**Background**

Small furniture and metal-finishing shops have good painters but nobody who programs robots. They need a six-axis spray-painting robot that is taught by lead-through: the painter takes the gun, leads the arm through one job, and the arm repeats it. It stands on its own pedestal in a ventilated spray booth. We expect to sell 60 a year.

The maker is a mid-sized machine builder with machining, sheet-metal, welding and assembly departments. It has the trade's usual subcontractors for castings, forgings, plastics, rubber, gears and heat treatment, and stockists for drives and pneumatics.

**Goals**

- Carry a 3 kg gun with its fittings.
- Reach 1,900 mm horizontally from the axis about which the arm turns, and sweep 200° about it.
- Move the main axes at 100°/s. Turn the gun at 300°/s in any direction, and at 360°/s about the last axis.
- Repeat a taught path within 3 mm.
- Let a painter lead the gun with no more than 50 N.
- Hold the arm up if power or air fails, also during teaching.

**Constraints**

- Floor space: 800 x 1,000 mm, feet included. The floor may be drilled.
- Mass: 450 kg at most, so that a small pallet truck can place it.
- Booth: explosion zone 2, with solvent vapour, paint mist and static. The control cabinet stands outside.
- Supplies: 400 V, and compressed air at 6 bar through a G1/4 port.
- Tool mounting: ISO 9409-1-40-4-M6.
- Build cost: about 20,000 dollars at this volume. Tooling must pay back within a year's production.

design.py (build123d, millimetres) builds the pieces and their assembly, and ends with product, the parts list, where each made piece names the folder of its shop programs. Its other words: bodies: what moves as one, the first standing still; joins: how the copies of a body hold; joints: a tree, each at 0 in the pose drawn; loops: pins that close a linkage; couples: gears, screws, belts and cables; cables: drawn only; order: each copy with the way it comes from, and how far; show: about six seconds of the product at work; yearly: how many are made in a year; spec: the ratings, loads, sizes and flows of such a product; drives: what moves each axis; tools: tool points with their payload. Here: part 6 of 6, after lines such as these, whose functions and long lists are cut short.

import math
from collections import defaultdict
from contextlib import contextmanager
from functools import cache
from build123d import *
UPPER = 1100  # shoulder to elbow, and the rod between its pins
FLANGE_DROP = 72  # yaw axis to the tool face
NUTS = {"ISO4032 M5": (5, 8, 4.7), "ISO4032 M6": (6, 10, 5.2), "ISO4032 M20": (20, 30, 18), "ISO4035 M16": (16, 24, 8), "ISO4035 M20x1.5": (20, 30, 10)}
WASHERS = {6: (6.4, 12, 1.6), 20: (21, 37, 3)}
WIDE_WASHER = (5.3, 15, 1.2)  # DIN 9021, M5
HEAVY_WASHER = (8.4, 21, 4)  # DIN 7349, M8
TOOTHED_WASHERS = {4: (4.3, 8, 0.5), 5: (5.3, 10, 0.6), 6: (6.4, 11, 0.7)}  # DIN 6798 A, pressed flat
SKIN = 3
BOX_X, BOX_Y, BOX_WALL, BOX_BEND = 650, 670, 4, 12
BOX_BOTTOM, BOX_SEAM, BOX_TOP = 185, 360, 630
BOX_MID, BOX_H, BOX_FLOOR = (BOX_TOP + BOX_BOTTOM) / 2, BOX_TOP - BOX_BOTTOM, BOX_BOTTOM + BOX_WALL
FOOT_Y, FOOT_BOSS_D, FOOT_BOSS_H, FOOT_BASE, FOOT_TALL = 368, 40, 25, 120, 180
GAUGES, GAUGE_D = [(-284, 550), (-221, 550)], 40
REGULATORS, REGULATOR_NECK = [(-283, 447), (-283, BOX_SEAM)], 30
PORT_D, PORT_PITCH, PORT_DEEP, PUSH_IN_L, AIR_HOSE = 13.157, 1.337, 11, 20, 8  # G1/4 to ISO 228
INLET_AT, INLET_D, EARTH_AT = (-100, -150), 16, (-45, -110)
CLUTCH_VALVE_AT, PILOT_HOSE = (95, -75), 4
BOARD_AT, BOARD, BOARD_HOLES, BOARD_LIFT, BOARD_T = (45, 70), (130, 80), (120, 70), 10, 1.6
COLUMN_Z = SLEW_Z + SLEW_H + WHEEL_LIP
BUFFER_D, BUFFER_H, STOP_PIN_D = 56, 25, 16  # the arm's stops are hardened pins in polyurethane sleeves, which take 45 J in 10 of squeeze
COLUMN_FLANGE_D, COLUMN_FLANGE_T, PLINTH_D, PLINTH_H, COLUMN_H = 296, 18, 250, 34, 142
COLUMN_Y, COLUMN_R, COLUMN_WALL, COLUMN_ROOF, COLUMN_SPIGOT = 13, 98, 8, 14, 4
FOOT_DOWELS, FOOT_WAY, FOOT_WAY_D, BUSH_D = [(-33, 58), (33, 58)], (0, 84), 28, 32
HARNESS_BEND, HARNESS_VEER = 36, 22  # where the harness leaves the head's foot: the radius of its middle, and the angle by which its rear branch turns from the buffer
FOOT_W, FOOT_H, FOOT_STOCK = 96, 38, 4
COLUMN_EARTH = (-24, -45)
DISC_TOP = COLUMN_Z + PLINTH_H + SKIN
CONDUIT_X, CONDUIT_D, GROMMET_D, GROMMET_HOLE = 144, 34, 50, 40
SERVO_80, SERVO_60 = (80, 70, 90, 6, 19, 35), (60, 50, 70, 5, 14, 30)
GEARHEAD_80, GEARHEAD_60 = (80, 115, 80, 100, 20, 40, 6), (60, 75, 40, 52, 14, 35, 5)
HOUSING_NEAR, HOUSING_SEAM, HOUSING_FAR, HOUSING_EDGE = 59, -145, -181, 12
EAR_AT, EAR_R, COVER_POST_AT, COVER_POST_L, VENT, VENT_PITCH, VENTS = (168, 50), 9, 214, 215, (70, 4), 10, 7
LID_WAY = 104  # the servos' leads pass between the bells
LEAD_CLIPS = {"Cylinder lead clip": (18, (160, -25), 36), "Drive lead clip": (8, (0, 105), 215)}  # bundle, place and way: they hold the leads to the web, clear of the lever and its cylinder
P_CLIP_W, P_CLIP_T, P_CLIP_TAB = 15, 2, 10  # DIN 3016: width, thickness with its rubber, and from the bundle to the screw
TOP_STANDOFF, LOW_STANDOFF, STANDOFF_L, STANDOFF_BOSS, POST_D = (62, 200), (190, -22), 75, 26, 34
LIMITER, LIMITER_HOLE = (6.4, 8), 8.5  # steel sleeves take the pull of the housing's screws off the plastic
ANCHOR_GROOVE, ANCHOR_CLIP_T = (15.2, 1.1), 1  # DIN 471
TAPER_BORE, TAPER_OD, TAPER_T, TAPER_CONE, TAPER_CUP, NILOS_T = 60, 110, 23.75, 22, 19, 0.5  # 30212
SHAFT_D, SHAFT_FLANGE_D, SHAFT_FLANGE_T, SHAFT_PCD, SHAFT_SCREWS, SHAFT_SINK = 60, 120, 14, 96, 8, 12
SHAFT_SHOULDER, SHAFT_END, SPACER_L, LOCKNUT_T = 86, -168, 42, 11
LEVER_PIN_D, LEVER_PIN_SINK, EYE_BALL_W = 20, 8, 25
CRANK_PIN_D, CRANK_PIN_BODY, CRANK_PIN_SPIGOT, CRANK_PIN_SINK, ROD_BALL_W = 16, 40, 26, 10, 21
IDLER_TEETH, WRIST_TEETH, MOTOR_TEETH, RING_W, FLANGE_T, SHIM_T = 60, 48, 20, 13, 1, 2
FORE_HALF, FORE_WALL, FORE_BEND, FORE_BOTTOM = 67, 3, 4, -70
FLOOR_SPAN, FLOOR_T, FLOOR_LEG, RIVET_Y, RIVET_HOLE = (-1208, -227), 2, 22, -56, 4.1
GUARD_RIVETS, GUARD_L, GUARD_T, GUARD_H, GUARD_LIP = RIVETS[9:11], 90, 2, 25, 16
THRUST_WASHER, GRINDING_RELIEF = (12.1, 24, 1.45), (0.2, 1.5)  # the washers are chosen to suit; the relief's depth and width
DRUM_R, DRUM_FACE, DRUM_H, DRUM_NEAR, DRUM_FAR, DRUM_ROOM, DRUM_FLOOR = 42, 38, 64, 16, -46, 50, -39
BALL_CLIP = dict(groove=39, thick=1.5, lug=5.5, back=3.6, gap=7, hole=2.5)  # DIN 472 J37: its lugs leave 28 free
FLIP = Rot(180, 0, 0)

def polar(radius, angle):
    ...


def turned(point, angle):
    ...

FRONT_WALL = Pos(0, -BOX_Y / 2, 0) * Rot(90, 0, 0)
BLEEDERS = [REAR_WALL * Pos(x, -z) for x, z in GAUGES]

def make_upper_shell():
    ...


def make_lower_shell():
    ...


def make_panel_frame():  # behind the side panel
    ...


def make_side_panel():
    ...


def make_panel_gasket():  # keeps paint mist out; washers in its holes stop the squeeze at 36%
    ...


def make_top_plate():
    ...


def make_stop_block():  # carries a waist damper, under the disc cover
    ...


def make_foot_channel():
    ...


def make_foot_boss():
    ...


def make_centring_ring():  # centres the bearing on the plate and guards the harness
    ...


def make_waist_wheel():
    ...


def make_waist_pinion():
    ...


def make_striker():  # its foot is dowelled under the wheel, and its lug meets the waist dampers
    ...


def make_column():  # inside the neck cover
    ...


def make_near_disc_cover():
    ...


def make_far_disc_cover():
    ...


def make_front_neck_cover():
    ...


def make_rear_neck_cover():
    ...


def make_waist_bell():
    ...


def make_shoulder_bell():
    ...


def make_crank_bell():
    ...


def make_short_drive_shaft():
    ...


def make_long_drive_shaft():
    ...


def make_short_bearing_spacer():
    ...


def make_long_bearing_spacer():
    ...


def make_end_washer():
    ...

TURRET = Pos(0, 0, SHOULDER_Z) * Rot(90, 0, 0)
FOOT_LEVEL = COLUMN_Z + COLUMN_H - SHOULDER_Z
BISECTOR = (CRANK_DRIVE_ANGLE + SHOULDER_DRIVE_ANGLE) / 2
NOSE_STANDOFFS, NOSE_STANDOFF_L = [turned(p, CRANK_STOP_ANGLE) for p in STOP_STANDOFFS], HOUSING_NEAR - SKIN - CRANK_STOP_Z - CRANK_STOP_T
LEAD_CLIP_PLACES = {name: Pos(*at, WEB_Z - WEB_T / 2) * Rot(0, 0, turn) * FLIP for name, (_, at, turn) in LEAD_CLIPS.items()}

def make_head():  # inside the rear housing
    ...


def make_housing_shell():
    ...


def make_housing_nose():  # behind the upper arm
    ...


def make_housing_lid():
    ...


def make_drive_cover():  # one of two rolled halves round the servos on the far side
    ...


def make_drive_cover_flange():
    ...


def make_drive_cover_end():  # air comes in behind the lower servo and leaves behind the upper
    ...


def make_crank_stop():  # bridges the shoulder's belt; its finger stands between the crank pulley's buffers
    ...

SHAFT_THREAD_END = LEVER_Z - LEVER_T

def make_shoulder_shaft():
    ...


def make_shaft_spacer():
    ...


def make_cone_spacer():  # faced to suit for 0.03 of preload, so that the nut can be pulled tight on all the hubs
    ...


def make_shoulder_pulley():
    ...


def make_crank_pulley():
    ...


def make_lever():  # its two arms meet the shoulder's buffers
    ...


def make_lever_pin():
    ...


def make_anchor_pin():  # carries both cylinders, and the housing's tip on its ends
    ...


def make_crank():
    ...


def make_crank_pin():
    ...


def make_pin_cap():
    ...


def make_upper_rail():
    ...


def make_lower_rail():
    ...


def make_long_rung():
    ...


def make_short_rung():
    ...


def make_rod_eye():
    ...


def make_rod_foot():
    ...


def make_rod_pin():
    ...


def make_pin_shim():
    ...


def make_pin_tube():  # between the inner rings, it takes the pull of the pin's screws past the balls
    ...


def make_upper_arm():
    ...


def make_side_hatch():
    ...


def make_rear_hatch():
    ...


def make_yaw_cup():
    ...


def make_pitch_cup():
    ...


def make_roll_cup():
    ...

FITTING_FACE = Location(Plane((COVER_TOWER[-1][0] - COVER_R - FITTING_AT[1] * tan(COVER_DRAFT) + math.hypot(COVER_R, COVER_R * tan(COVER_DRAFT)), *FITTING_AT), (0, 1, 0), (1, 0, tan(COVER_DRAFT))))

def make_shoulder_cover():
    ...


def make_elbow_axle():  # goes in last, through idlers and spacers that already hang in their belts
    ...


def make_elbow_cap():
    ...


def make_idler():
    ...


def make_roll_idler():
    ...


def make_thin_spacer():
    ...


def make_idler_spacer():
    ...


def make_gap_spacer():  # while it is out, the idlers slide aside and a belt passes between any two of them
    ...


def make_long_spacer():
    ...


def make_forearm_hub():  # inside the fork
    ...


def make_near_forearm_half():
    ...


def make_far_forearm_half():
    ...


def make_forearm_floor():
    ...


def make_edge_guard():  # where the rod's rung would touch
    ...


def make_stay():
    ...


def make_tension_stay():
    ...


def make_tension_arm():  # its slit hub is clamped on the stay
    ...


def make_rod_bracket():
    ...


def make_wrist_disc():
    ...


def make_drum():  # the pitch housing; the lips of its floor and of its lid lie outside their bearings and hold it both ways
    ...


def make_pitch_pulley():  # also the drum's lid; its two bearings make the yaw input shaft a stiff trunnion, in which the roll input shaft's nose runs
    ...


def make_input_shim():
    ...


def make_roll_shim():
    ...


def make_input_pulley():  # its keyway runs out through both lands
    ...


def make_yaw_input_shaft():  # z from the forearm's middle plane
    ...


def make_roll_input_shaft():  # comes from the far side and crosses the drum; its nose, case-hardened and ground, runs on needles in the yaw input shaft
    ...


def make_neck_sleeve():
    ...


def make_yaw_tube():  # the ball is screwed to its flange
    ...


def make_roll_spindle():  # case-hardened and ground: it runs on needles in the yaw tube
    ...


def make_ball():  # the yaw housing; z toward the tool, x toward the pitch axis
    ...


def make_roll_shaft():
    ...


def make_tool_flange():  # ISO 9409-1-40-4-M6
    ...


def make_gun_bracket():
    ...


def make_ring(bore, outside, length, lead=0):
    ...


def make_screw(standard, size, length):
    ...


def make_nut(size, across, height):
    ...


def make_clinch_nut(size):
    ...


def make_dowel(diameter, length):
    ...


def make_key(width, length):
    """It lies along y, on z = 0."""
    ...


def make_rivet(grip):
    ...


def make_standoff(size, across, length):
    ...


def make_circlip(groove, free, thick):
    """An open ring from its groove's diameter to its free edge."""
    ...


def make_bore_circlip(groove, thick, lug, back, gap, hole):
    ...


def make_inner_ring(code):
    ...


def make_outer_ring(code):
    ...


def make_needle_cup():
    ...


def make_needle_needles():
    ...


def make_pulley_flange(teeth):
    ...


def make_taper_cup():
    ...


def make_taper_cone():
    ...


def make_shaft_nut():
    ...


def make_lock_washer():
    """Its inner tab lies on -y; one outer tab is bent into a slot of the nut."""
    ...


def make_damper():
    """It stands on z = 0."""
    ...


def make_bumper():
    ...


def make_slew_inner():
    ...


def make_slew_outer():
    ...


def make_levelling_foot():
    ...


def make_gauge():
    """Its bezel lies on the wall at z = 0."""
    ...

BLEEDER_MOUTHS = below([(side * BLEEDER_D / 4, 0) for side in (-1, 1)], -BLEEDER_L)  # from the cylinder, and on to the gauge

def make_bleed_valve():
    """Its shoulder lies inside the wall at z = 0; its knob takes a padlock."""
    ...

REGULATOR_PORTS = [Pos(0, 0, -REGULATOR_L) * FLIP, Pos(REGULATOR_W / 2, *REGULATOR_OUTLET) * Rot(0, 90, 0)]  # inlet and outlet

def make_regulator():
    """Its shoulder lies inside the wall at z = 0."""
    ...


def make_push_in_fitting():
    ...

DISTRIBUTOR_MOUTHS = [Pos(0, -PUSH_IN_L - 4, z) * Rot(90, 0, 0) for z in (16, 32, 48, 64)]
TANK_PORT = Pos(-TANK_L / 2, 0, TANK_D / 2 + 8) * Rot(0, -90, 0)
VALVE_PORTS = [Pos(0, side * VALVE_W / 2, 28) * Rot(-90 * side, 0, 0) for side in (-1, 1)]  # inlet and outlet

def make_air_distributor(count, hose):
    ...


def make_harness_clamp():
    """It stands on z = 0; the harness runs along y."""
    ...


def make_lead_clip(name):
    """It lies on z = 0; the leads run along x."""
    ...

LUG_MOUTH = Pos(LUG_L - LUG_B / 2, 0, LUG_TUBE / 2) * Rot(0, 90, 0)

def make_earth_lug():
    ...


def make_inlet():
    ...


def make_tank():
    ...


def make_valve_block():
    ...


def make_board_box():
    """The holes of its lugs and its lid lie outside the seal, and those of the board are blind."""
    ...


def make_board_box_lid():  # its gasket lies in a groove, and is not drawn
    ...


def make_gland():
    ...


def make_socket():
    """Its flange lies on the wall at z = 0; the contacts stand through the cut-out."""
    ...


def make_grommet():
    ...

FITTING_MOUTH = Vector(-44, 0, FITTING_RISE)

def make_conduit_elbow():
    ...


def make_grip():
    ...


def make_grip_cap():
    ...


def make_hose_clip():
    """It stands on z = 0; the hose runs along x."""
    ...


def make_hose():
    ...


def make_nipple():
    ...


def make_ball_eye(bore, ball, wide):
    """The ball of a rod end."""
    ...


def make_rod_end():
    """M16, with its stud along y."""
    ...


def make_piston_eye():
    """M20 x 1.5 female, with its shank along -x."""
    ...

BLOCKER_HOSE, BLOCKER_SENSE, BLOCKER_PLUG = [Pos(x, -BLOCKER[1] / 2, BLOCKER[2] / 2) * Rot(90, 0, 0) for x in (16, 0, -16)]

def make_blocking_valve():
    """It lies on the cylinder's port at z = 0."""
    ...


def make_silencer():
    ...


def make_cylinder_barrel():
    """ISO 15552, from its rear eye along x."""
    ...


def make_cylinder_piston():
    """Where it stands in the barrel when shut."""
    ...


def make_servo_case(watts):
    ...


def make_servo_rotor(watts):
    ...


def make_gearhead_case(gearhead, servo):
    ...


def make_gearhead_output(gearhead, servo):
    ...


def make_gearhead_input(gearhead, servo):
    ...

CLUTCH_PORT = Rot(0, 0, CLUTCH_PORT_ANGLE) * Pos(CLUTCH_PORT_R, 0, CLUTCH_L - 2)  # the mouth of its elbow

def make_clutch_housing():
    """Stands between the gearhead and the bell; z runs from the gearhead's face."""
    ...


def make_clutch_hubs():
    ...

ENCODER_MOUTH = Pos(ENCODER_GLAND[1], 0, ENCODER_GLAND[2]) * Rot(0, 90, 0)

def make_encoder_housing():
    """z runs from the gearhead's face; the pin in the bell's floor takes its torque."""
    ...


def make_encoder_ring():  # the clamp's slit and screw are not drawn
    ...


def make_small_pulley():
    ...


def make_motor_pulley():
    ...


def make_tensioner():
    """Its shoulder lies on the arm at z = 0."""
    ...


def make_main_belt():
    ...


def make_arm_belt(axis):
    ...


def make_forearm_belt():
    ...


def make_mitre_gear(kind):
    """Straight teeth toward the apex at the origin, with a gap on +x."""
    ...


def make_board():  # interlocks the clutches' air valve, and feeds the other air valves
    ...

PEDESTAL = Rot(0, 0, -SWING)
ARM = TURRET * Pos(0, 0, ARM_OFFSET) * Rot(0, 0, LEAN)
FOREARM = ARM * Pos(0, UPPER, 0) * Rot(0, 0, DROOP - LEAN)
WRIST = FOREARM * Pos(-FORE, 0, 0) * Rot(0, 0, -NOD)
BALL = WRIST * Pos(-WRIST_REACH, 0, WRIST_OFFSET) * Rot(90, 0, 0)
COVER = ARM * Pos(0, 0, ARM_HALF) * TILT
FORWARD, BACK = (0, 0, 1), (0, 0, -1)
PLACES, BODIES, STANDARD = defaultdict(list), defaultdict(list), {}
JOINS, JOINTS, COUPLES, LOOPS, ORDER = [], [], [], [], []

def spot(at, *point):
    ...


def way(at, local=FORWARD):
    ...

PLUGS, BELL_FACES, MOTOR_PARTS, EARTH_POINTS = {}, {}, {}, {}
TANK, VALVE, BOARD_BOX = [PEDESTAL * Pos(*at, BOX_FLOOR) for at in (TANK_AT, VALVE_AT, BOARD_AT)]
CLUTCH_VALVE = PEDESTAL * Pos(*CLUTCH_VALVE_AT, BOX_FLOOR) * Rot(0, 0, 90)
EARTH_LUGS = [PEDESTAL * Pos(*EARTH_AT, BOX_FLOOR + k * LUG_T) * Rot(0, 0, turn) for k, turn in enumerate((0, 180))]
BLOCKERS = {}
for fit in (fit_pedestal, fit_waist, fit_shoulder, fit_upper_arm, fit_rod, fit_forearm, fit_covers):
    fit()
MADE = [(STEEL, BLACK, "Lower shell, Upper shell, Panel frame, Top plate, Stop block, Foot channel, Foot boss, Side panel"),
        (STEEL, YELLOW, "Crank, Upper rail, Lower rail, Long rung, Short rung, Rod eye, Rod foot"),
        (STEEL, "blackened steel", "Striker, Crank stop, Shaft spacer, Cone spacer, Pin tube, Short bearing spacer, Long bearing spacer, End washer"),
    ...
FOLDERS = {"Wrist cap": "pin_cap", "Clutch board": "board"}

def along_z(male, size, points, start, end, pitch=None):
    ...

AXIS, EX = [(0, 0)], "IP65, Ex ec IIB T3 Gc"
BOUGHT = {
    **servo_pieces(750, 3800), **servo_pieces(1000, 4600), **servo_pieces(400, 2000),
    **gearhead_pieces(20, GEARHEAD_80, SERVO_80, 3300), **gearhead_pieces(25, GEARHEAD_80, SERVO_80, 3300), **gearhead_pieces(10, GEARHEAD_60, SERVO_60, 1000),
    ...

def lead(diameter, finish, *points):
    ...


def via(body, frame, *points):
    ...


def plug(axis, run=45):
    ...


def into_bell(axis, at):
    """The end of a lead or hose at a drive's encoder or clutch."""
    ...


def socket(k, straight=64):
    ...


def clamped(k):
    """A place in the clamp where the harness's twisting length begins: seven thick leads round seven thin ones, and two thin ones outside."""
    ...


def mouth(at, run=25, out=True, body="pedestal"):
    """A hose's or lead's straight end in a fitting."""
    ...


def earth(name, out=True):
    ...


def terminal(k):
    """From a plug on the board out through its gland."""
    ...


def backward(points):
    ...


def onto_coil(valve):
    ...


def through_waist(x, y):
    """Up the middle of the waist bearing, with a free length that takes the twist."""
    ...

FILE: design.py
def into_head(x, y):
    """A place in the bundle that climbs through the column and the head's foot."""
    top = COLUMN_Z + COLUMN_H
    return [*through_waist(2 * x, 2 * y + 20), *[("turret", [x + FOOT_WAY[0], y + FOOT_WAY[1], z], [0, 0, 1]) for z in (top - COLUMN_ROOF - 12, top + FOOT_H + 2)]]


def round_boss(radius, z, *angles):
    return via("turret", TURRET, *[(*polar(radius, angle), z) for angle in angles])


def over_rib(x, y, side):
    """From that place in the bundle on, in wide bends: out of the gap between the head's ribs, across one of them, and down past the lever's buffer."""
    out = Vector(x + FOOT_WAY[0], FOOT_LEVEL + FOOT_H + 2 + HARNESS_BEND - y, -FOOT_WAY[1] - HARNESS_BEND)
    veer = HARNESS_VEER * (side > 0)
    across = TURRET * Pos(out) * Rot(0, 0, -veer)
    return [*into_head(x, y), ("turret", spot(across), way(across, BACK)), ("turret", spot(across, side * HARNESS_BEND, 0, -HARNESS_BEND), way(across, (side, 0, 0))),
            ("turret", spot(TURRET, 80 * side + x / 2, -100 - y / 2 - 4 * side, -132), way(TURRET, (0.7 * side, 0.3, 0.6)))]


def clipped(name, y, z=0, run=1):
    """A place in one of the head's clips."""
    at = TURRET * LEAD_CLIP_PLACES[name] * Pos(0, y, LEAD_CLIPS[name][0] / 2 + P_CLIP_T + z)
    return [("turret", spot(at, side * P_CLIP_W / 2, 0, 0), way(at, (run, 0, 0))) for side in (-run, run)]


def to_main_servo(axis, side):
    x, y = turned((LID_WAY, 6 * side), BISECTOR)
    return [*over_rib(-4.7, -6 * side, -1), *round_boss(114, -84 + 6 * side, 205), *round_boss(98, -86 + 6 * side, 170), *[("turret", spot(TURRET, x, y, z), way(TURRET, BACK)) for z in (-130, HOUSING_FAR - 30)],
            ("turret", spot(PLUGS[axis][1], 0, 0, 60), way(TURRET, BACK)), plug(axis)[1]]


def conduit(x, y):
    """The loop from the disc to the shoulder cover; x and y shift a lead inside it."""
    mouth = COVER * FITTING_FACE * Pos(FITTING_MOUTH) * Pos(0, -y, x)
    return [("turret", [CONDUIT_X + x, y, DISC_TOP - 6], [0, 0, 1]), ("turret", [CONDUIT_X + x, y, DISC_TOP + 20], [0, 0, 1]),
            *[(body, [u, v + y, w - x]) for body, (u, v, w) in CONDUIT_LOOP], ("upper arm", spot(mouth, -25, 0, 0), way(mouth, (1, 0, 0))), ("upper arm", spot(mouth, 12, 0, 0), way(mouth, (1, 0, 0)))]


def to_wrist_servo(axis, k, route):
    x, y = polar(5, 120 * k)
    inside = COVER * FITTING_FACE * Pos(x, -y, 0)
    return lead(7, "orange rubber", *socket(3 + k, 10), *clamped((6, 0, 1)[k]), *through_waist(30 + x * 2, y * 2 - 20), *via("turret", Pos(), (62, y * 1.6, COLUMN_Z + 8 + x), (112, y * 1.6, COLUMN_Z + 10 + x)), *conduit(x, y),
                *[("upper arm", spot(inside, 0, 0, z), way(inside, BACK)) for z in (8, -6)], *via("upper arm", COVER, *route), *plug(axis, 25))


def regulator_fitting(k, port):
    return PEDESTAL * FRONT_WALL * Pos(*REGULATORS[k], -BOX_WALL) * REGULATOR_PORTS[port] * Pos(0, 0, PUSH_IN_L)


def onto_blocker(axis, port, size, route):
    """The free length from the clip to a blocking valve, which swings with its cylinder."""
    body, at = f"{axis} cylinder", BLOCKERS[axis] * port
    bend = at * Rot(0, 0, 35) * Pos(size, 0, 3 + 2.5 * size) * Rot(0, 45, 0)
    return [*via("turret", TURRET, *route), (body, spot(bend), way(bend, BACK)), *mouth(at, 3, False, body)]


def to_cylinder(axis, k, route):
    return lead(AIR_HOSE, AIR, *mouth(regulator_fitting(k, 1)), ("pedestal", spot(PEDESTAL, -70, -210 + 10 * k, 340 - 20 * k)), *clamped(3 + k), *over_rib(9, 8.2 * k - 4.1, 1),
                *clipped("Cylinder lead clip", 4.5 - 9 * k), *onto_blocker(axis, BLOCKER_HOSE, AIR_HOSE, route))


def to_blocker(axis, k, route):
    return lead(4, CONTROL, *terminal(4 + k), *via("pedestal", PEDESTAL, (62 + 8 * k, -42, 275), (50 + 5 * k, -85, 322), (25, -125, 318 - 5 * k)), *clamped(12 + k), *over_rib(-11.3, 4.2 * k - 2.1, 1),
                *clipped("Cylinder lead clip", 2.1 - 4.2 * k, 6.2), *onto_blocker(axis, BLOCKER_PLUG, 4, route))


def bleeder_mouth(k, port):
    return PEDESTAL * BLEEDERS[k] * Pos(0, 0, -BOX_WALL) * BLEEDER_MOUTHS[port]


def to_sense_port(axis, k, route):
    return lead(PILOT_HOSE, AIR, *mouth(bleeder_mouth(k, 1)), *via("pedestal", PEDESTAL, (-200 + 20 * k, 60, 440), (-90, -110, 345 - 8 * k), (-15, -128, 305 - 12 * k)), *clamped(14 + k), *over_rib(6.8, 19.6 * k - 9.8, 1),
                *clipped("Cylinder lead clip", 2.1 - 4.2 * k, -6.2), *onto_blocker(axis, BLOCKER_SENSE, PILOT_HOSE, route))


def to_clutch(axis, k, *route):
    return lead(PILOT_HOSE, AIR, *mouth(CLUTCH_VALVE * VALVE_PORTS[1] * DISTRIBUTOR_MOUTHS[k], 8), *route, *into_bell(axis, CLUTCH_PORT))


TERMINALS, TERMINAL_GLANDS = [(-45, -29), (-32, 29), (0, -29), (40, -29), (8, 29), (40, 29)], (0, 1, 2, 5, 3, 4)  # J1 to J6 on the board
CONDUIT_LOOP = [("turret", (172, 4, 842)), ("turret", (240, -5, 888)), ("turret", (330, -28, 895)), ("turret", (425, -66, 882)), ("turret", (474, -150, 898)), ("upper arm", (436, -250, 983)), ("upper arm", (330, -345, 1088))]
VALVE_FITTINGS, TANK_FITTINGS = [VALVE * port * Pos(0, 0, PUSH_IN_L) for port in VALVE_PORTS], [TANK * TANK_PORT * at for at in DISTRIBUTOR_MOUTHS]
POWER, SIGNAL, CONTROL, EARTH, AIR = "orange rubber", "green rubber", "grey rubber", "yellow rubber", "blue plastic"
CABLES = [
    lead(CONDUIT_D, "black plastic", *conduit(0, 0)),
    lead(9, POWER, *socket(0), *via("pedestal", PEDESTAL, (90, -70, 390)), *plug("waist")),
    lead(9, POWER, *socket(1, 10), *clamped(5), *to_main_servo("shoulder", 1)),
    lead(9, POWER, *socket(2, 10), *clamped(2), *to_main_servo("crank", -1)),
    # each wrist lead has a loop over the motors, so that the shoulder cover lifts clear of their plugs
    to_wrist_servo("yaw", 0, [(203, 116, 178), (188, 122, 275), (130, 85, 318), (85, 42, 260), (62, 36, 175), (59, 58, 133)]),
    to_wrist_servo("pitch", 1, [(203, 106, 178), (186, 92, 270), (150, 62, 300), (116, 50, 240), (112, 58, 145), (136, 64, 101)]),
    to_wrist_servo("roll", 2, [(203, 94, 178), (194, 55, 270), (158, 0, 300), (108, -5, 220), (104, 0, 112), (128, 0, 67)]),
    lead(4, SIGNAL, *socket(6), *via("pedestal", PEDESTAL, (80, -70, 420), (112, -8, 580)), *into_bell("waist", ENCODER_MOUTH)),
    lead(4, SIGNAL, *socket(7, 10), *clamped(7), *over_rib(2.5, -9.5, -1), *round_boss(128, -122, 210), *into_bell("shoulder", ENCODER_MOUTH)),
    lead(4, SIGNAL, *socket(8, 10), *clamped(8), *over_rib(2.5, 9.5, -1), *round_boss(108, -99, 205), *round_boss(92, -84, 170, 135),
         *clipped("Drive lead clip", -2, run=-1), *via("turret", TURRET, (18, 125, -80), (12, 142, -102)), *into_bell("crank", ENCODER_MOUTH)),
    lead(6, CONTROL, *socket(9, 30), *via("pedestal", PEDESTAL, (72, -112, 285), (45, -52, 268), (0, -40, 256)), *backward(terminal(0))),
    lead(6, CONTROL, *socket(10, 30), *via("pedestal", PEDESTAL, (80, -116, 295), (62, -58, 284), (40, -40, 262)), *backward(terminal(2))),
    lead(4, CONTROL, *terminal(1), *via("pedestal", PEDESTAL, (22, -32, 272), (70, -50, 312)), *onto_coil(CLUTCH_VALVE)),
    lead(4, CONTROL, *terminal(3), *via("pedestal", PEDESTAL, (106, -30, 275), (70, 10, 305), (-70, 25, 320)), *onto_coil(VALVE)),
    to_clutch("waist", 0, *via("pedestal", PEDESTAL, (72, -66, 380), (108, -38, 575), (130, -28, 608))),
    to_clutch("shoulder", 1, *via("pedestal", PEDESTAL, (38, -104, 272), (14, -122, 286)), *clamped(9), *over_rib(2.5, -3.5, -1), *round_boss(122, -108, 208), *round_boss(120, -116, 187)),
    to_clutch("crank", 2, *via("pedestal", PEDESTAL, (26, -102, 264), (8, -120, 280)), *clamped(10), *over_rib(2.5, 3.5, -1), *round_boss(112, -103, 205), *round_boss(96, -88, 170, 135),
              *clipped("Drive lead clip", 2, run=-1), *via("turret", TURRET, (11, 136, -76), (-12, 154, -95))),
    lead(4, EARTH, *socket(5.5, 30), *mouth(EARTH_LUGS[0] * LUG_MOUTH, 15, out=False)),
    lead(4, EARTH, *mouth(EARTH_LUGS[1] * LUG_MOUTH, 10), *via("pedestal", PEDESTAL, (-90, -125, 225), (-40, -135, 280)), *clamped(11), *through_waist(-24, 0),
         *via("turret", Pos(*COLUMN_EARTH, COLUMN_Z + COLUMN_H - COLUMN_ROOF), (0, 44, -30)), *earth("turret", False)),
    lead(4, EARTH, *earth("upper arm"), *via("upper arm", ARM, (-22, 32, 50), (-14, 60, 0), (-10, 150, -8), (20, 700, -8), (34, 1000, -8), (34, UPPER, -8)),
         *via("forearm", FOREARM, (-5, 34, -8), (-55, 34, -12), (-74, 31, -42)), *earth("elbow", False)),
    # the wrist's earth lead lies in a loop between the belts, which pays out over the whole pitch range
    lead(4, EARTH, *earth("wrist"), *via("forearm", FOREARM, (-1214, 0, -56), (-1222, 14, -40), (-1205, 28, -30), (-1180, 22, -22), (-1172, 0, -15), (-1185, -22, -10), (-1215, -28, -10), (-1245, -30, -20)),
         *via("pitch", WRIST, (DRUM_R + 16, 0, -32)), *earth("drum", False)),
    lead(AIR_HOSE, AIR, *mouth(PEDESTAL * Pos(*INLET_AT, BOX_BOTTOM + 28)), *via("pedestal", PEDESTAL, (INLET_AT[0] - 10, INLET_AT[1] + 40, BOX_FLOOR + 85)), *mouth(VALVE_FITTINGS[0], 15, out=False)),
    lead(AIR_HOSE, AIR, *mouth(VALVE_FITTINGS[1], 10), *mouth(TANK_FITTINGS[0], 20, out=False)),
    *[lead(AIR_HOSE, AIR, *mouth(TANK_FITTINGS[1 + k], 60), *mouth(regulator_fitting(k, 0), 40, out=False)) for k in range(2)],
    lead(AIR_HOSE, AIR, *mouth(TANK_FITTINGS[3], 40), *via("pedestal", PEDESTAL, (-255, -40, 215), (-190, -190, 200), (0, -215, 200), (150, -190, 205), (185, -115, 213)),
         *mouth(CLUTCH_VALVE * VALVE_PORTS[0] * Pos(0, 0, PUSH_IN_L), 15, out=False)),
    *[lead(PILOT_HOSE, AIR, *mouth(bleeder_mouth(k, 0)), *via("pedestal", PEDESTAL, (x, 0, z - 40)), *mouth(PEDESTAL * FRONT_WALL * Pos(x, z, -42) * FLIP, out=False)) for k, (x, z) in enumerate(GAUGES)],
    to_cylinder("shoulder", 0, [(262, 46, -76)]),
    to_blocker("shoulder", 0, [(293, 54, -87)]),
    to_sense_port("shoulder", 0, [(296, 58, -73)]),
    to_cylinder("crank", 1, [(200, 60, -82), (203, 140, -61), (225, 215, -38), (330, 272, -40), (420, 326, -43)]),
    to_blocker("crank", 1, [(194, 60, -84), (197, 140, -62), (218, 220, -36), (330, 279, -33), (445, 340, -34)]),
    to_sense_port("crank", 1, [(207, 60, -76), (211, 140, -61), (229, 210, -32), (332, 274, -29), (432, 334, -36)]),
]

if __name__ == "__main__":
    assembly = Compound(children=[
        *[at * make_lower_shell() for at in PLACES["Lower shell"]],  # Lower shell
        *[at * make_upper_shell() for at in PLACES["Upper shell"]],  # Upper shell
        *[at * make_panel_frame() for at in PLACES["Panel frame"]],  # Panel frame
        *[at * make_top_plate() for at in PLACES["Top plate"]],  # Top plate
        *[at * make_stop_block() for at in PLACES["Stop block"]],  # Stop block
        *[at * make_foot_channel() for at in PLACES["Foot channel"]],  # Foot channel
        *[at * make_foot_boss() for at in PLACES["Foot boss"]],  # Foot boss
        *[at * make_board() for at in PLACES["Clutch board"]],  # Clutch board
        *[at * make_waist_bell() for at in PLACES["Waist bell"]],  # Waist bell
        *[at * make_short_drive_shaft() for at in PLACES["Short drive shaft"]],  # Short drive shaft
        *[at * make_waist_pinion() for at in PLACES["Waist pinion"]],  # Waist pinion
        *[at * make_short_bearing_spacer() for at in PLACES["Short bearing spacer"]],  # Short bearing spacer
        *[at * make_long_bearing_spacer() for at in PLACES["Long bearing spacer"]],  # Long bearing spacer
        *[at * make_end_washer() for at in PLACES["End washer"]],  # End washer
        *[at * make_centring_ring() for at in PLACES["Centring ring"]],  # Centring ring
        *[at * make_column() for at in PLACES["Column"]],  # Column
        *[at * make_head() for at in PLACES["Head"]],  # Head
        *[at * make_waist_wheel() for at in PLACES["Waist wheel"]],  # Waist wheel
        *[at * make_striker() for at in PLACES["Striker"]],  # Striker
        *[at * make_panel_gasket() for at in PLACES["Panel gasket"]],  # Panel gasket
        *[at * make_side_panel() for at in PLACES["Side panel"]],  # Side panel
        *[at * make_near_disc_cover() for at in PLACES["Near disc cover"]],  # Near disc cover
        *[at * make_far_disc_cover() for at in PLACES["Far disc cover"]],  # Far disc cover
        *[at * make_anchor_pin() for at in PLACES["Anchor pin"]],  # Anchor pin
        *[at * make_crank_pulley() for at in PLACES["Crank pulley"]],  # Crank pulley
        *[at * make_shaft_spacer() for at in PLACES["Shaft spacer"]],  # Shaft spacer
        *[at * make_cone_spacer() for at in PLACES["Cone spacer"]],  # Cone spacer
        *[at * make_shoulder_shaft() for at in PLACES["Shoulder shaft"]],  # Shoulder shaft
        *[at * make_lever_pin() for at in PLACES["Lever pin"]],  # Lever pin
        *[at * make_shoulder_pulley() for at in PLACES["Shoulder pulley"]],  # Shoulder pulley
        *[at * make_lever() for at in PLACES["Lever"]],  # Lever
        *[at * make_shoulder_bell() for at in PLACES["Shoulder bell"]],  # Shoulder bell
        *[at * make_crank_bell() for at in PLACES["Crank bell"]],  # Crank bell
        *[at * make_long_drive_shaft() for at in PLACES["Long drive shaft"]],  # Long drive shaft
        *[at * make_crank_stop() for at in PLACES["Crank stop"]],  # Crank stop
        *[at * make_housing_shell() for at in PLACES["Housing shell"]],  # Housing shell
        *[at * make_housing_nose() for at in PLACES["Housing nose"]],  # Housing nose
        *[at * make_housing_lid() for at in PLACES["Housing lid"]],  # Housing lid
        *[at * make_drive_cover() for at in PLACES["Drive cover"]],  # Drive cover
        *[at * make_drive_cover_flange() for at in PLACES["Drive cover flange"]],  # Drive cover flange
        *[at * make_drive_cover_end() for at in PLACES["Drive cover end"]],  # Drive cover end
        *[at * make_front_neck_cover() for at in PLACES["Front neck cover"]],  # Front neck cover
        *[at * make_rear_neck_cover() for at in PLACES["Rear neck cover"]],  # Rear neck cover
        *[at * make_crank() for at in PLACES["Crank"]],  # Crank
        *[at * make_crank_pin() for at in PLACES["Crank pin"]],  # Crank pin
        *[at * make_upper_arm() for at in PLACES["Upper arm"]],  # Upper arm
        *[at * make_yaw_cup() for at in PLACES["Yaw cup"]],  # Yaw cup
        *[at * make_pitch_cup() for at in PLACES["Pitch cup"]],  # Pitch cup
        *[at * make_roll_cup() for at in PLACES["Roll cup"]],  # Roll cup
        *[at * make_rod_foot() for at in PLACES["Rod foot"]],  # Rod foot
        *[at * make_lower_rail() for at in PLACES["Lower rail"]],  # Lower rail
        *[at * make_upper_rail() for at in PLACES["Upper rail"]],  # Upper rail
        *[at * make_rod_eye() for at in PLACES["Rod eye"]],  # Rod eye
        *[at * make_long_rung() for at in PLACES["Long rung"]],  # Long rung
        *[at * make_short_rung() for at in PLACES["Short rung"]],  # Short rung
        *[at * make_pin_cap() for at in PLACES["Pin cap"]],  # Pin cap
        *[at * make_near_forearm_half() for at in PLACES["Near forearm half"]],  # Near forearm half
        *[at * make_far_forearm_half() for at in PLACES["Far forearm half"]],  # Far forearm half
        *[at * make_stay() for at in PLACES["Stay"]],  # Stay
        *[at * make_tension_stay() for at in PLACES["Tension stay"]],  # Tension stay
        *[at * make_tension_arm() for at in PLACES["Tension arm"]],  # Tension arm
        *[at * make_drum() for at in PLACES["Drum"]],  # Drum
        *[at * make_neck_sleeve() for at in PLACES["Neck sleeve"]],  # Neck sleeve
        *[at * make_yaw_tube() for at in PLACES["Yaw tube"]],  # Yaw tube
        *[at * make_roll_spindle() for at in PLACES["Roll spindle"]],  # Roll spindle
        *[at * make_ball() for at in PLACES["Ball"]],  # Ball
        *[at * make_roll_shaft() for at in PLACES["Roll shaft"]],  # Roll shaft
        *[at * make_tool_flange() for at in PLACES["Tool flange"]],  # Tool flange
        *[at * make_gun_bracket() for at in PLACES["Gun bracket"]],  # Gun bracket
        *[at * make_roll_input_shaft() for at in PLACES["Roll input shaft"]],  # Roll input shaft
        *[at * make_yaw_input_shaft() for at in PLACES["Yaw input shaft"]],  # Yaw input shaft
        *[at * make_pitch_pulley() for at in PLACES["Pitch pulley"]],  # Pitch pulley
        *[at * make_input_shim() for at in PLACES["Input shim"]],  # Input shim
        *[at * make_roll_shim() for at in PLACES["Roll shim"]],  # Roll shim
        *[at * make_input_pulley() for at in PLACES["Input pulley"]],  # Input pulley
        *[at * make_wrist_disc() for at in PLACES["Wrist disc"]],  # Wrist disc
        *[at * make_pin_cap() for at in PLACES["Wrist cap"]],  # Wrist cap
        *[at * make_forearm_hub() for at in PLACES["Forearm hub"]],  # Forearm hub
        *[at * make_roll_idler() for at in PLACES["Roll idler"]],  # Roll idler
        *[at * make_gap_spacer() for at in PLACES["Gap spacer"]],  # Gap spacer
        *[at * make_thin_spacer() for at in PLACES["Thin spacer"]],  # Thin spacer
        *[at * make_idler() for at in PLACES["Idler"]],  # Idler
        *[at * make_idler_spacer() for at in PLACES["Idler spacer"]],  # Idler spacer
        *[at * make_long_spacer() for at in PLACES["Long spacer"]],  # Long spacer
        *[at * make_forearm_floor() for at in PLACES["Forearm floor"]],  # Forearm floor
        *[at * make_edge_guard() for at in PLACES["Edge guard"]],  # Edge guard
        *[at * make_rod_bracket() for at in PLACES["Rod bracket"]],  # Rod bracket
        *[at * make_elbow_axle() for at in PLACES["Elbow axle"]],  # Elbow axle
        *[at * make_elbow_cap() for at in PLACES["Elbow cap"]],  # Elbow cap
        *[at * make_pin_shim() for at in PLACES["Pin shim"]],  # Pin shim
        *[at * make_pin_tube() for at in PLACES["Pin tube"]],  # Pin tube
        *[at * make_rod_pin() for at in PLACES["Rod pin"]],  # Rod pin
        *[at * make_side_hatch() for at in PLACES["Side hatch"]],  # Side hatch
        *[at * make_rear_hatch() for at in PLACES["Rear hatch"]],  # Rear hatch
        *[at * make_shoulder_cover() for at in PLACES["Shoulder cover"]],  # Shoulder cover
        *[at * make_clinch_nut(6) for at in PLACES["Floor nut"]],  # Floor nut
        *[at * make_levelling_foot() for at in PLACES["Levelling foot"]],  # Levelling foot
        *[at * make_nut(*NUTS["ISO4032 M20"]) for at in PLACES["Foot nut"]],  # Foot nut
        *[at * make_socket() for at in PLACES["Socket"]],  # Socket
        *[at * make_inlet() for at in PLACES["Air inlet"]],  # Air inlet
        *[at * make_nut(INLET_D, 22, 5) for at in PLACES["Inlet nut"]],  # Inlet nut
        *[at * make_standoff(3, 5.5, BOARD_LIFT) for at in PLACES["Board standoff"]],  # Board standoff
        *[at * make_tank() for at in PLACES["Air tank"]],  # Air tank
        *[at * make_air_distributor(4, AIR_HOSE) for at in PLACES["Air distributor"]],  # Air distributor
        *[at * make_air_distributor(3, PILOT_HOSE) for at in PLACES["Pilot distributor"]],  # Pilot distributor
        *[at * make_valve_block() for at in PLACES["Clutch valve"]],  # Clutch valve
        *[at * make_bleed_valve() for at in PLACES["Bleed valve"]],  # Bleed valve
        *[at * make_board_box() for at in PLACES["Board box"]],  # Board box

        *[at * make_board_box_lid() for at in PLACES["Board box lid"]],  # Board box lid
        *[at * make_gland() for at in PLACES["Cable gland"]],  # Cable gland
        *[at * make_valve_block() for at in PLACES["Valve block"]],  # Valve block
        *[at * make_push_in_fitting() for at in PLACES["Push-in fitting"]],  # Push-in fitting
        *[at * make_earth_lug() for at in PLACES["Earth lug"]],  # Earth lug
        *[at * make_standoff(6, 10, STANDOFF_L) for at in PLACES["Housing standoff"]],  # Housing standoff
        *[at * make_standoff(6, 10, NOSE_STANDOFF_L) for at in PLACES["Nose standoff"]],  # Nose standoff
        *[at * make_standoff(6, 10, COVER_POST_L) for at in PLACES["Cover post"]],  # Cover post
        *[at * make_harness_clamp() for at in PLACES["Harness clamp"]],  # Harness clamp
        *[at * make_lead_clip("Cylinder lead clip") for at in PLACES["Cylinder lead clip"]],  # Cylinder lead clip
        *[at * make_lead_clip("Drive lead clip") for at in PLACES["Drive lead clip"]],  # Drive lead clip
        *[at * make_regulator() for at in PLACES["Regulator"]],  # Regulator
        *[at * make_nut(REGULATOR_NECK, 36, 7) for at in PLACES["Regulator nut"]],  # Regulator nut
        *[at * make_gauge() for at in PLACES["Gauge"]],  # Gauge
        *[at * make_encoder_ring() for at in PLACES["Encoder ring"]],  # Encoder ring
        *[at * make_encoder_housing() for at in PLACES["Encoder housing"]],  # Encoder housing
        *[at * make_clutch_housing() for at in PLACES["Clutch housing"]],  # Clutch housing
        *[at * make_clutch_hubs() for at in PLACES["Clutch hubs"]],  # Clutch hubs
        *[at * make_ring(*HEAVY_WASHER) for at in PLACES["Heavy washer M8"]],  # Heavy washer M8
        *[at * make_ring(*TOOTHED_WASHERS[4]) for at in PLACES["Toothed washer M4"]],  # Toothed washer M4
        *[at * make_ring(*TOOTHED_WASHERS[5]) for at in PLACES["Toothed washer M5"]],  # Toothed washer M5
        *[at * make_ring(*TOOTHED_WASHERS[6]) for at in PLACES["Toothed washer M6"]],  # Toothed washer M6
        *[at * make_gearhead_case(GEARHEAD_80, SERVO_80) for at in PLACES["Gearhead 20 case"]],  # Gearhead 20 case
        *[at * make_gearhead_output(GEARHEAD_80, SERVO_80) for at in PLACES["Gearhead 20 output"]],  # Gearhead 20 output
        *[at * make_gearhead_input(GEARHEAD_80, SERVO_80) for at in PLACES["Gearhead 20 input"]],  # Gearhead 20 input
        *[at * make_servo_case(750) for at in PLACES["Servo 750 W"]],  # Servo 750 W
        *[at * make_servo_rotor(750) for at in PLACES["Servo 750 W rotor"]],  # Servo 750 W rotor
        *[at * make_ring(STOP_PIN_D - 0.4, BUFFER_D, BUFFER_H, 1) for at in PLACES["Buffer"]],  # Buffer
        *[at * make_damper() for at in PLACES["Waist damper"]],  # Waist damper
        *[at * make_bumper() for at in PLACES["Arm bumper"]],  # Arm bumper
        *[at * make_ring(FOOT_WAY_D, BUSH_D + 0.4, COLUMN_ROOF) for at in PLACES["Harness bush"]],  # Harness bush
        *[at * make_slew_outer() for at in PLACES["Waist bearing outer ring"]],  # Waist bearing outer ring
        *[at * make_slew_inner() for at in PLACES["Waist bearing inner ring"]],  # Waist bearing inner ring
        *[at * make_ring(*WASHERS[6]) for at in PLACES["Washer M6"]],  # Washer M6
        *[at * make_taper_cone() for at in PLACES["Taper bearing cone"]],  # Taper bearing cone
        *[at * make_taper_cup() for at in PLACES["Taper bearing cup"]],  # Taper bearing cup
        *[at * make_ring(TAPER_BORE, TAPER_OD - 2, NILOS_T) for at in PLACES["Nilos ring"]],  # Nilos ring
        *[at * make_ring(*WASHERS[20]) for at in PLACES["Washer M20"]],  # Washer M20
        *[at * make_cylinder_barrel() for at in PLACES["Cylinder barrel"]],  # Cylinder barrel
        *[at * make_cylinder_piston() for at in PLACES["Cylinder piston"]],  # Cylinder piston
        *[at * make_blocking_valve() for at in PLACES["Blocking valve"]],  # Blocking valve
        *[at * make_silencer() for at in PLACES["Silencer"]],  # Silencer
        *[at * make_nut(*NUTS["ISO4035 M20x1.5"]) for at in PLACES["Piston nut"]],  # Piston nut
        *[at * make_piston_eye() for at in PLACES["Piston eye"]],  # Piston eye
        *[at * make_ball_eye(LEVER_PIN_D, 35, EYE_BALL_W) for at in PLACES["Piston eye ball"]],  # Piston eye ball
        *[at * make_shaft_nut() for at in PLACES["Shaft nut"]],  # Shaft nut
        *[at * make_lock_washer() for at in PLACES["Lock washer"]],  # Lock washer
        *[at * make_circlip(ANCHOR_GROOVE[0], 20, ANCHOR_CLIP_T) for at in PLACES["Anchor circlip"]],  # Anchor circlip
        *[at * make_small_pulley() for at in PLACES["Drive pulley"]],  # Drive pulley
        *[at * make_gearhead_case(GEARHEAD_80, SERVO_80) for at in PLACES["Gearhead 25 case"]],  # Gearhead 25 case
        *[at * make_gearhead_output(GEARHEAD_80, SERVO_80) for at in PLACES["Gearhead 25 output"]],  # Gearhead 25 output
        *[at * make_gearhead_input(GEARHEAD_80, SERVO_80) for at in PLACES["Gearhead 25 input"]],  # Gearhead 25 input
        *[at * make_servo_case(1000) for at in PLACES["Servo 1000 W"]],  # Servo 1000 W
        *[at * make_servo_rotor(1000) for at in PLACES["Servo 1000 W rotor"]],  # Servo 1000 W rotor
        *[at * make_main_belt() for at in PLACES["Main belt"]],  # Main belt
        *[at * make_ring(*LIMITER, SKIN) for at in PLACES["Limiter"]],  # Limiter
        *[at * make_grommet() for at in PLACES["Grommet"]],  # Grommet
        *[at * make_gearhead_case(GEARHEAD_60, SERVO_60) for at in PLACES["Gearhead 10 case"]],  # Gearhead 10 case
        *[at * make_gearhead_output(GEARHEAD_60, SERVO_60) for at in PLACES["Gearhead 10 output"]],  # Gearhead 10 output
        *[at * make_gearhead_input(GEARHEAD_60, SERVO_60) for at in PLACES["Gearhead 10 input"]],  # Gearhead 10 input
        *[at * make_gearhead_case(GEARHEAD_60, SERVO_60) for at in PLACES["Gearhead 5 case"]],  # Gearhead 5 case
        *[at * make_gearhead_output(GEARHEAD_60, SERVO_60) for at in PLACES["Gearhead 5 output"]],  # Gearhead 5 output
        *[at * make_gearhead_input(GEARHEAD_60, SERVO_60) for at in PLACES["Gearhead 5 input"]],  # Gearhead 5 input
        *[at * make_servo_case(400) for at in PLACES["Servo 400 W"]],  # Servo 400 W
        *[at * make_servo_rotor(400) for at in PLACES["Servo 400 W rotor"]],  # Servo 400 W rotor
        *[at * make_motor_pulley() for at in PLACES["Motor pulley"]],  # Motor pulley
        *[at * make_rod_end() for at in PLACES["Rod end"]],  # Rod end
        *[at * make_ball_eye(CRANK_PIN_D, 28.6, ROD_BALL_W) for at in PLACES["Rod end ball"]],  # Rod end ball
        *[at * make_nut(*NUTS["ISO4035 M16"]) for at in PLACES["Rod end nut"]],  # Rod end nut
        *[at * make_clinch_nut(5) for at in PLACES["Clinch nut"]],  # Clinch nut
        *[at * make_tensioner() for at in PLACES["Tensioner"]],  # Tensioner
        *[at * make_mitre_gear("yaw") for at in PLACES["Yaw gear"]],  # Yaw gear
        *[at * make_mitre_gear("roll") for at in PLACES["Roll gear"]],  # Roll gear
        *[at * make_nipple() for at in PLACES["Grease nipple"]],  # Grease nipple
        *[at * make_bore_circlip(**BALL_CLIP) for at in PLACES["Ball circlip"]],  # Ball circlip
        *[at * make_forearm_belt() for at in PLACES["Forearm belt"]],  # Forearm belt
        *[at * make_rivet(FORE_WALL + FLOOR_T) for at in PLACES["Short rivet"]],  # Short rivet
        *[at * make_rivet(GUARD_T + FORE_WALL + FLOOR_T) for at in PLACES["Long rivet"]],  # Long rivet
        *[at * make_grip() for at in PLACES["Grip"]],  # Grip
        *[at * make_grip_cap() for at in PLACES["Grip cap"]],  # Grip cap
        *[at * make_hose_clip() for at in PLACES["Hose clip"]],  # Hose clip
        *[at * make_arm_belt("yaw") for at in PLACES["Yaw belt"]],  # Yaw belt
        *[at * make_arm_belt("pitch") for at in PLACES["Pitch belt"]],  # Pitch belt
        *[at * make_arm_belt("roll") for at in PLACES["Roll belt"]],  # Roll belt
        *[at * make_hose() for at in PLACES["Paint hose"]],  # Paint hose
        *[at * make_conduit_elbow() for at in PLACES["Conduit elbow"]],  # Conduit elbow
        *[at * make_nut(*NUTS["ISO4032 M5"]) for at in PLACES["Nut M5"]],  # Nut M5
        *[at * make_nut(*NUTS["ISO4032 M6"]) for at in PLACES["Nut M6"]],  # Nut M6
        *[at * make_ring(*WIDE_WASHER) for at in PLACES["Wide washer"]],  # Wide washer
        *[at * make_inner_ring("3805") for at in PLACES["Bearing 3805 inner ring"]],  # Bearing 3805 inner ring
        *[at * make_outer_ring("3805") for at in PLACES["Bearing 3805 outer ring"]],  # Bearing 3805 outer ring
        *[at * make_inner_ring("6002") for at in PLACES["Bearing 6002 inner ring"]],  # Bearing 6002 inner ring
        *[at * make_outer_ring("6002") for at in PLACES["Bearing 6002 outer ring"]],  # Bearing 6002 outer ring
        *[at * make_inner_ring("61812") for at in PLACES["Bearing 61812 inner ring"]],  # Bearing 61812 inner ring
        *[at * make_outer_ring("61812") for at in PLACES["Bearing 61812 outer ring"]],  # Bearing 61812 outer ring
        *[at * make_inner_ring("6205") for at in PLACES["Bearing 6205 inner ring"]],  # Bearing 6205 inner ring
        *[at * make_outer_ring("6205") for at in PLACES["Bearing 6205 outer ring"]],  # Bearing 6205 outer ring
        *[at * make_inner_ring("6000") for at in PLACES["Bearing 6000 inner ring"]],  # Bearing 6000 inner ring
        *[at * make_outer_ring("6000") for at in PLACES["Bearing 6000 outer ring"]],  # Bearing 6000 outer ring
        *[at * make_needle_cup() for at in PLACES["Needle cup"]],  # Needle cup
        *[at * make_needle_needles() for at in PLACES["Needles"]],  # Needles
        *[at * make_ring(*THRUST_WASHER) for at in PLACES["Thrust washer"]],  # Thrust washer
        *[at * make_pulley_flange(IDLER_TEETH) for at in PLACES["Large pulley flange"]],  # Large pulley flange
        *[at * make_pulley_flange(WRIST_TEETH) for at in PLACES["Small pulley flange"]],  # Small pulley flange
        *[at * make_inner_ring("6802") for at in PLACES["Bearing 6802 inner ring"]],  # Bearing 6802 inner ring
        *[at * make_outer_ring("6802") for at in PLACES["Bearing 6802 outer ring"]],  # Bearing 6802 outer ring
        *[at * make_inner_ring("6805") for at in PLACES["Bearing 6805 inner ring"]],  # Bearing 6805 inner ring
        *[at * make_outer_ring("6805") for at in PLACES["Bearing 6805 outer ring"]],  # Bearing 6805 outer ring
        *[at * make_inner_ring("6807") for at in PLACES["Bearing 6807 inner ring"]],  # Bearing 6807 inner ring
        *[at * make_outer_ring("6807") for at in PLACES["Bearing 6807 outer ring"]],  # Bearing 6807 outer ring
        *[at * make_inner_ring("6905") for at in PLACES["Bearing 6905 inner ring"]],  # Bearing 6905 inner ring
        *[at * make_outer_ring("6905") for at in PLACES["Bearing 6905 outer ring"]],  # Bearing 6905 outer ring
        *[at * make_screw("ISO7380", 4, 10) for at in PLACES["Button screw M4x10"]],  # Button screw M4x10
        *[at * make_screw("ISO7380", 5, 10) for at in PLACES["Button screw M5x10"]],  # Button screw M5x10
        *[at * make_screw("ISO7380", 5, 12) for at in PLACES["Button screw M5x12"]],  # Button screw M5x12
        *[at * make_screw("ISO7380", 5, 16) for at in PLACES["Button screw M5x16"]],  # Button screw M5x16
        *[at * make_screw("ISO7380", 6, 12) for at in PLACES["Button screw M6x12"]],  # Button screw M6x12
        *[at * make_screw("ISO7380", 6, 16) for at in PLACES["Button screw M6x16"]],  # Button screw M6x16
        *[at * make_screw("ISO4762", 10, 25) for at in PLACES["Cap screw M10x25"]],  # Cap screw M10x25
        *[at * make_screw("ISO4762", 10, 35) for at in PLACES["Cap screw M10x35"]],  # Cap screw M10x35
        *[at * make_screw("ISO4762", 10, 40) for at in PLACES["Cap screw M10x40"]],  # Cap screw M10x40
        *[at * make_screw("ISO4762", 10, 50) for at in PLACES["Cap screw M10x50"]],  # Cap screw M10x50
        *[at * make_screw("ISO4762", 10, 55) for at in PLACES["Cap screw M10x55"]],  # Cap screw M10x55
        *[at * make_screw("ISO4762", 3, 6) for at in PLACES["Cap screw M3x6"]],  # Cap screw M3x6
        *[at * make_screw("ISO4762", 4, 10) for at in PLACES["Cap screw M4x10"]],  # Cap screw M4x10
        *[at * make_screw("ISO4762", 4, 12) for at in PLACES["Cap screw M4x12"]],  # Cap screw M4x12
        *[at * make_screw("ISO4762", 4, 16) for at in PLACES["Cap screw M4x16"]],  # Cap screw M4x16
        *[at * make_screw("ISO4762", 4, 25) for at in PLACES["Cap screw M4x25"]],  # Cap screw M4x25
        *[at * make_screw("ISO4762", 4, 50) for at in PLACES["Cap screw M4x50"]],  # Cap screw M4x50
        *[at * make_screw("ISO4762", 5, 10) for at in PLACES["Cap screw M5x10"]],  # Cap screw M5x10
        *[at * make_screw("ISO4762", 5, 12) for at in PLACES["Cap screw M5x12"]],  # Cap screw M5x12
        *[at * make_screw("ISO4762", 5, 14) for at in PLACES["Cap screw M5x14"]],  # Cap screw M5x14
        *[at * make_screw("ISO4762", 5, 20) for at in PLACES["Cap screw M5x20"]],  # Cap screw M5x20
        *[at * make_screw("ISO4762", 5, 35) for at in PLACES["Cap screw M5x35"]],  # Cap screw M5x35
        *[at * make_screw("ISO4762", 5, 8) for at in PLACES["Cap screw M5x8"]],  # Cap screw M5x8
        *[at * make_screw("ISO4762", 6, 12) for at in PLACES["Cap screw M6x12"]],  # Cap screw M6x12
        *[at * make_screw("ISO4762", 6, 16) for at in PLACES["Cap screw M6x16"]],  # Cap screw M6x16
        *[at * make_screw("ISO4762", 6, 20) for at in PLACES["Cap screw M6x20"]],  # Cap screw M6x20
        *[at * make_screw("ISO4762", 6, 80) for at in PLACES["Cap screw M6x80"]],  # Cap screw M6x80
        *[at * make_screw("ISO4762", 8, 35) for at in PLACES["Cap screw M8x35"]],  # Cap screw M8x35
        *[at * make_screw("ISO4762", 8, 45) for at in PLACES["Cap screw M8x45"]],  # Cap screw M8x45
        *[at * make_screw("ISO10642", 10, 30) for at in PLACES["Countersunk screw M10x30"]],  # Countersunk screw M10x30
        *[at * make_screw("ISO10642", 10, 50) for at in PLACES["Countersunk screw M10x50"]],  # Countersunk screw M10x50
        *[at * make_screw("ISO10642", 10, 60) for at in PLACES["Countersunk screw M10x60"]],  # Countersunk screw M10x60
        *[at * make_screw("ISO10642", 3, 10) for at in PLACES["Countersunk screw M3x10"]],  # Countersunk screw M3x10
        *[at * make_screw("ISO10642", 5, 12) for at in PLACES["Countersunk screw M5x12"]],  # Countersunk screw M5x12
        *[at * make_screw("ISO10642", 6, 16) for at in PLACES["Countersunk screw M6x16"]],  # Countersunk screw M6x16
        *[at * make_screw("ISO10642", 8, 20) for at in PLACES["Countersunk screw M8x20"]],  # Countersunk screw M8x20
        *[at * make_screw("ISO10642", 8, 25) for at in PLACES["Countersunk screw M8x25"]],  # Countersunk screw M8x25
        *[at * make_screw("ISO10642", 8, 30) for at in PLACES["Countersunk screw M8x30"]],  # Countersunk screw M8x30
        *[at * make_screw("ISO10642", 8, 35) for at in PLACES["Countersunk screw M8x35"]],  # Countersunk screw M8x35
        *[at * make_dowel(10, 30) for at in PLACES["Dowel 10x30"]],  # Dowel 10x30
        *[at * make_dowel(16, 45) for at in PLACES["Dowel 16x45"]],  # Dowel 16x45
        *[at * make_dowel(16, 60) for at in PLACES["Dowel 16x60"]],  # Dowel 16x60
        *[at * make_dowel(3, 10) for at in PLACES["Dowel 3x10"]],  # Dowel 3x10
        *[at * make_dowel(3, 8) for at in PLACES["Dowel 3x8"]],  # Dowel 3x8
        *[at * make_dowel(4, 12) for at in PLACES["Dowel 4x12"]],  # Dowel 4x12
        *[at * make_dowel(4, 16) for at in PLACES["Dowel 4x16"]],  # Dowel 4x16
        *[at * make_dowel(6, 12) for at in PLACES["Dowel 6x12"]],  # Dowel 6x12
        *[at * make_dowel(8, 24) for at in PLACES["Dowel 8x24"]],  # Dowel 8x24
        *[at * make_key(18, 18) for at in PLACES["Key 18x18"]],  # Key 18x18
        *[at * make_key(18, 30) for at in PLACES["Key 18x30"]],  # Key 18x30
        *[at * make_key(4, 12) for at in PLACES["Key 4x12"]],  # Key 4x12
        *[at * make_key(5, 14) for at in PLACES["Key 5x14"]],  # Key 5x14
        *[at * make_key(8, 25) for at in PLACES["Key 8x25"]],  # Key 8x25
        *[at * make_screw("ISO4026", 4, 6) for at in PLACES["Set screw M4x6"]],  # Set screw M4x6
    ])

# at the joint: rated and peak torque in N m, speed in degrees a second, the motor, and the joint that the motor also turns with
# The parallelogram leaves the shoulder 240 N m of weight and the crank 160; the balancers take all but about 10 of each.
RATINGS = {"waist": (215, 400, 100, "waist", None), "shoulder": (286, 500, 100, "shoulder", None), "elbow": (229, 300, 100, "crank", "shoulder"),
           "pitch": (25, 25, 300, "pitch", "elbow"), "yaw": (15, 20, 300, "yaw", "pitch"), "roll": (9, 14, 360, "roll", "yaw")}
PAYLOAD = 3
product = {
    "name": "MRK 6.2 lead-through painting robot",
    "yearly": 60,
    "pieces": {**{name: {"folder": FOLDERS.get(name, name.lower().replace(" ", "_")), "material": material, "finish": finish} for material, finish, names in MADE for name in names.split(", ")},
               **BOUGHT, **STANDARD},
    "bodies": BODIES, "joins": JOINS, "joints": JOINTS, "loops": LOOPS, "couples": COUPLES, "cables": CABLES, "order": ORDER,
    "drives": [{"joint": joint, "by": MOTOR_PARTS[motor], "rated": rated, "peak": peak, "speed": speed, "brake": True, **({"with": other} if other else {})}
               for joint, (rated, peak, speed, motor, other) in RATINGS.items()],
    "tools": [{"on": "Tool flange-1", "at": spot(BALL, 0, 0, FLANGE_DROP), "payload_kg": PAYLOAD}],
    "show": [{"move": {"waist": -45, "shoulder": -15, "elbow": -25, "pitch": 35, "yaw": 0, "roll": 45}, "seconds": 1.3},
             {"move": {"waist": 45, "roll": -45}, "seconds": 1.6},
             {"move": {"shoulder": 20, "elbow": -35, "pitch": 10, "yaw": 65}, "seconds": 1},
             {"move": {"waist": -30, "yaw": -65, "roll": 30}, "seconds": 1.4},
             {"move": {"waist": 0, "shoulder": 0, "elbow": 0, "pitch": 0, "yaw": 0, "roll": 0}, "seconds": 1.2}],
    "spec": {"grams": 382000,
             "volts": 400, "mates": [["Tool flange-1", "PCD 40"], ["Air inlet-1", "G1/4"]]},
}
product["pieces"]["Foot boss"]["threads"] = along_z(False, 20, AXIS, 0, FOOT_BOSS_H)
product["pieces"]["Shoulder shaft"]["threads"] = along_z(True, SHAFT_D, AXIS, SHAFT_END, SHAFT_THREAD_END + 1, 2)
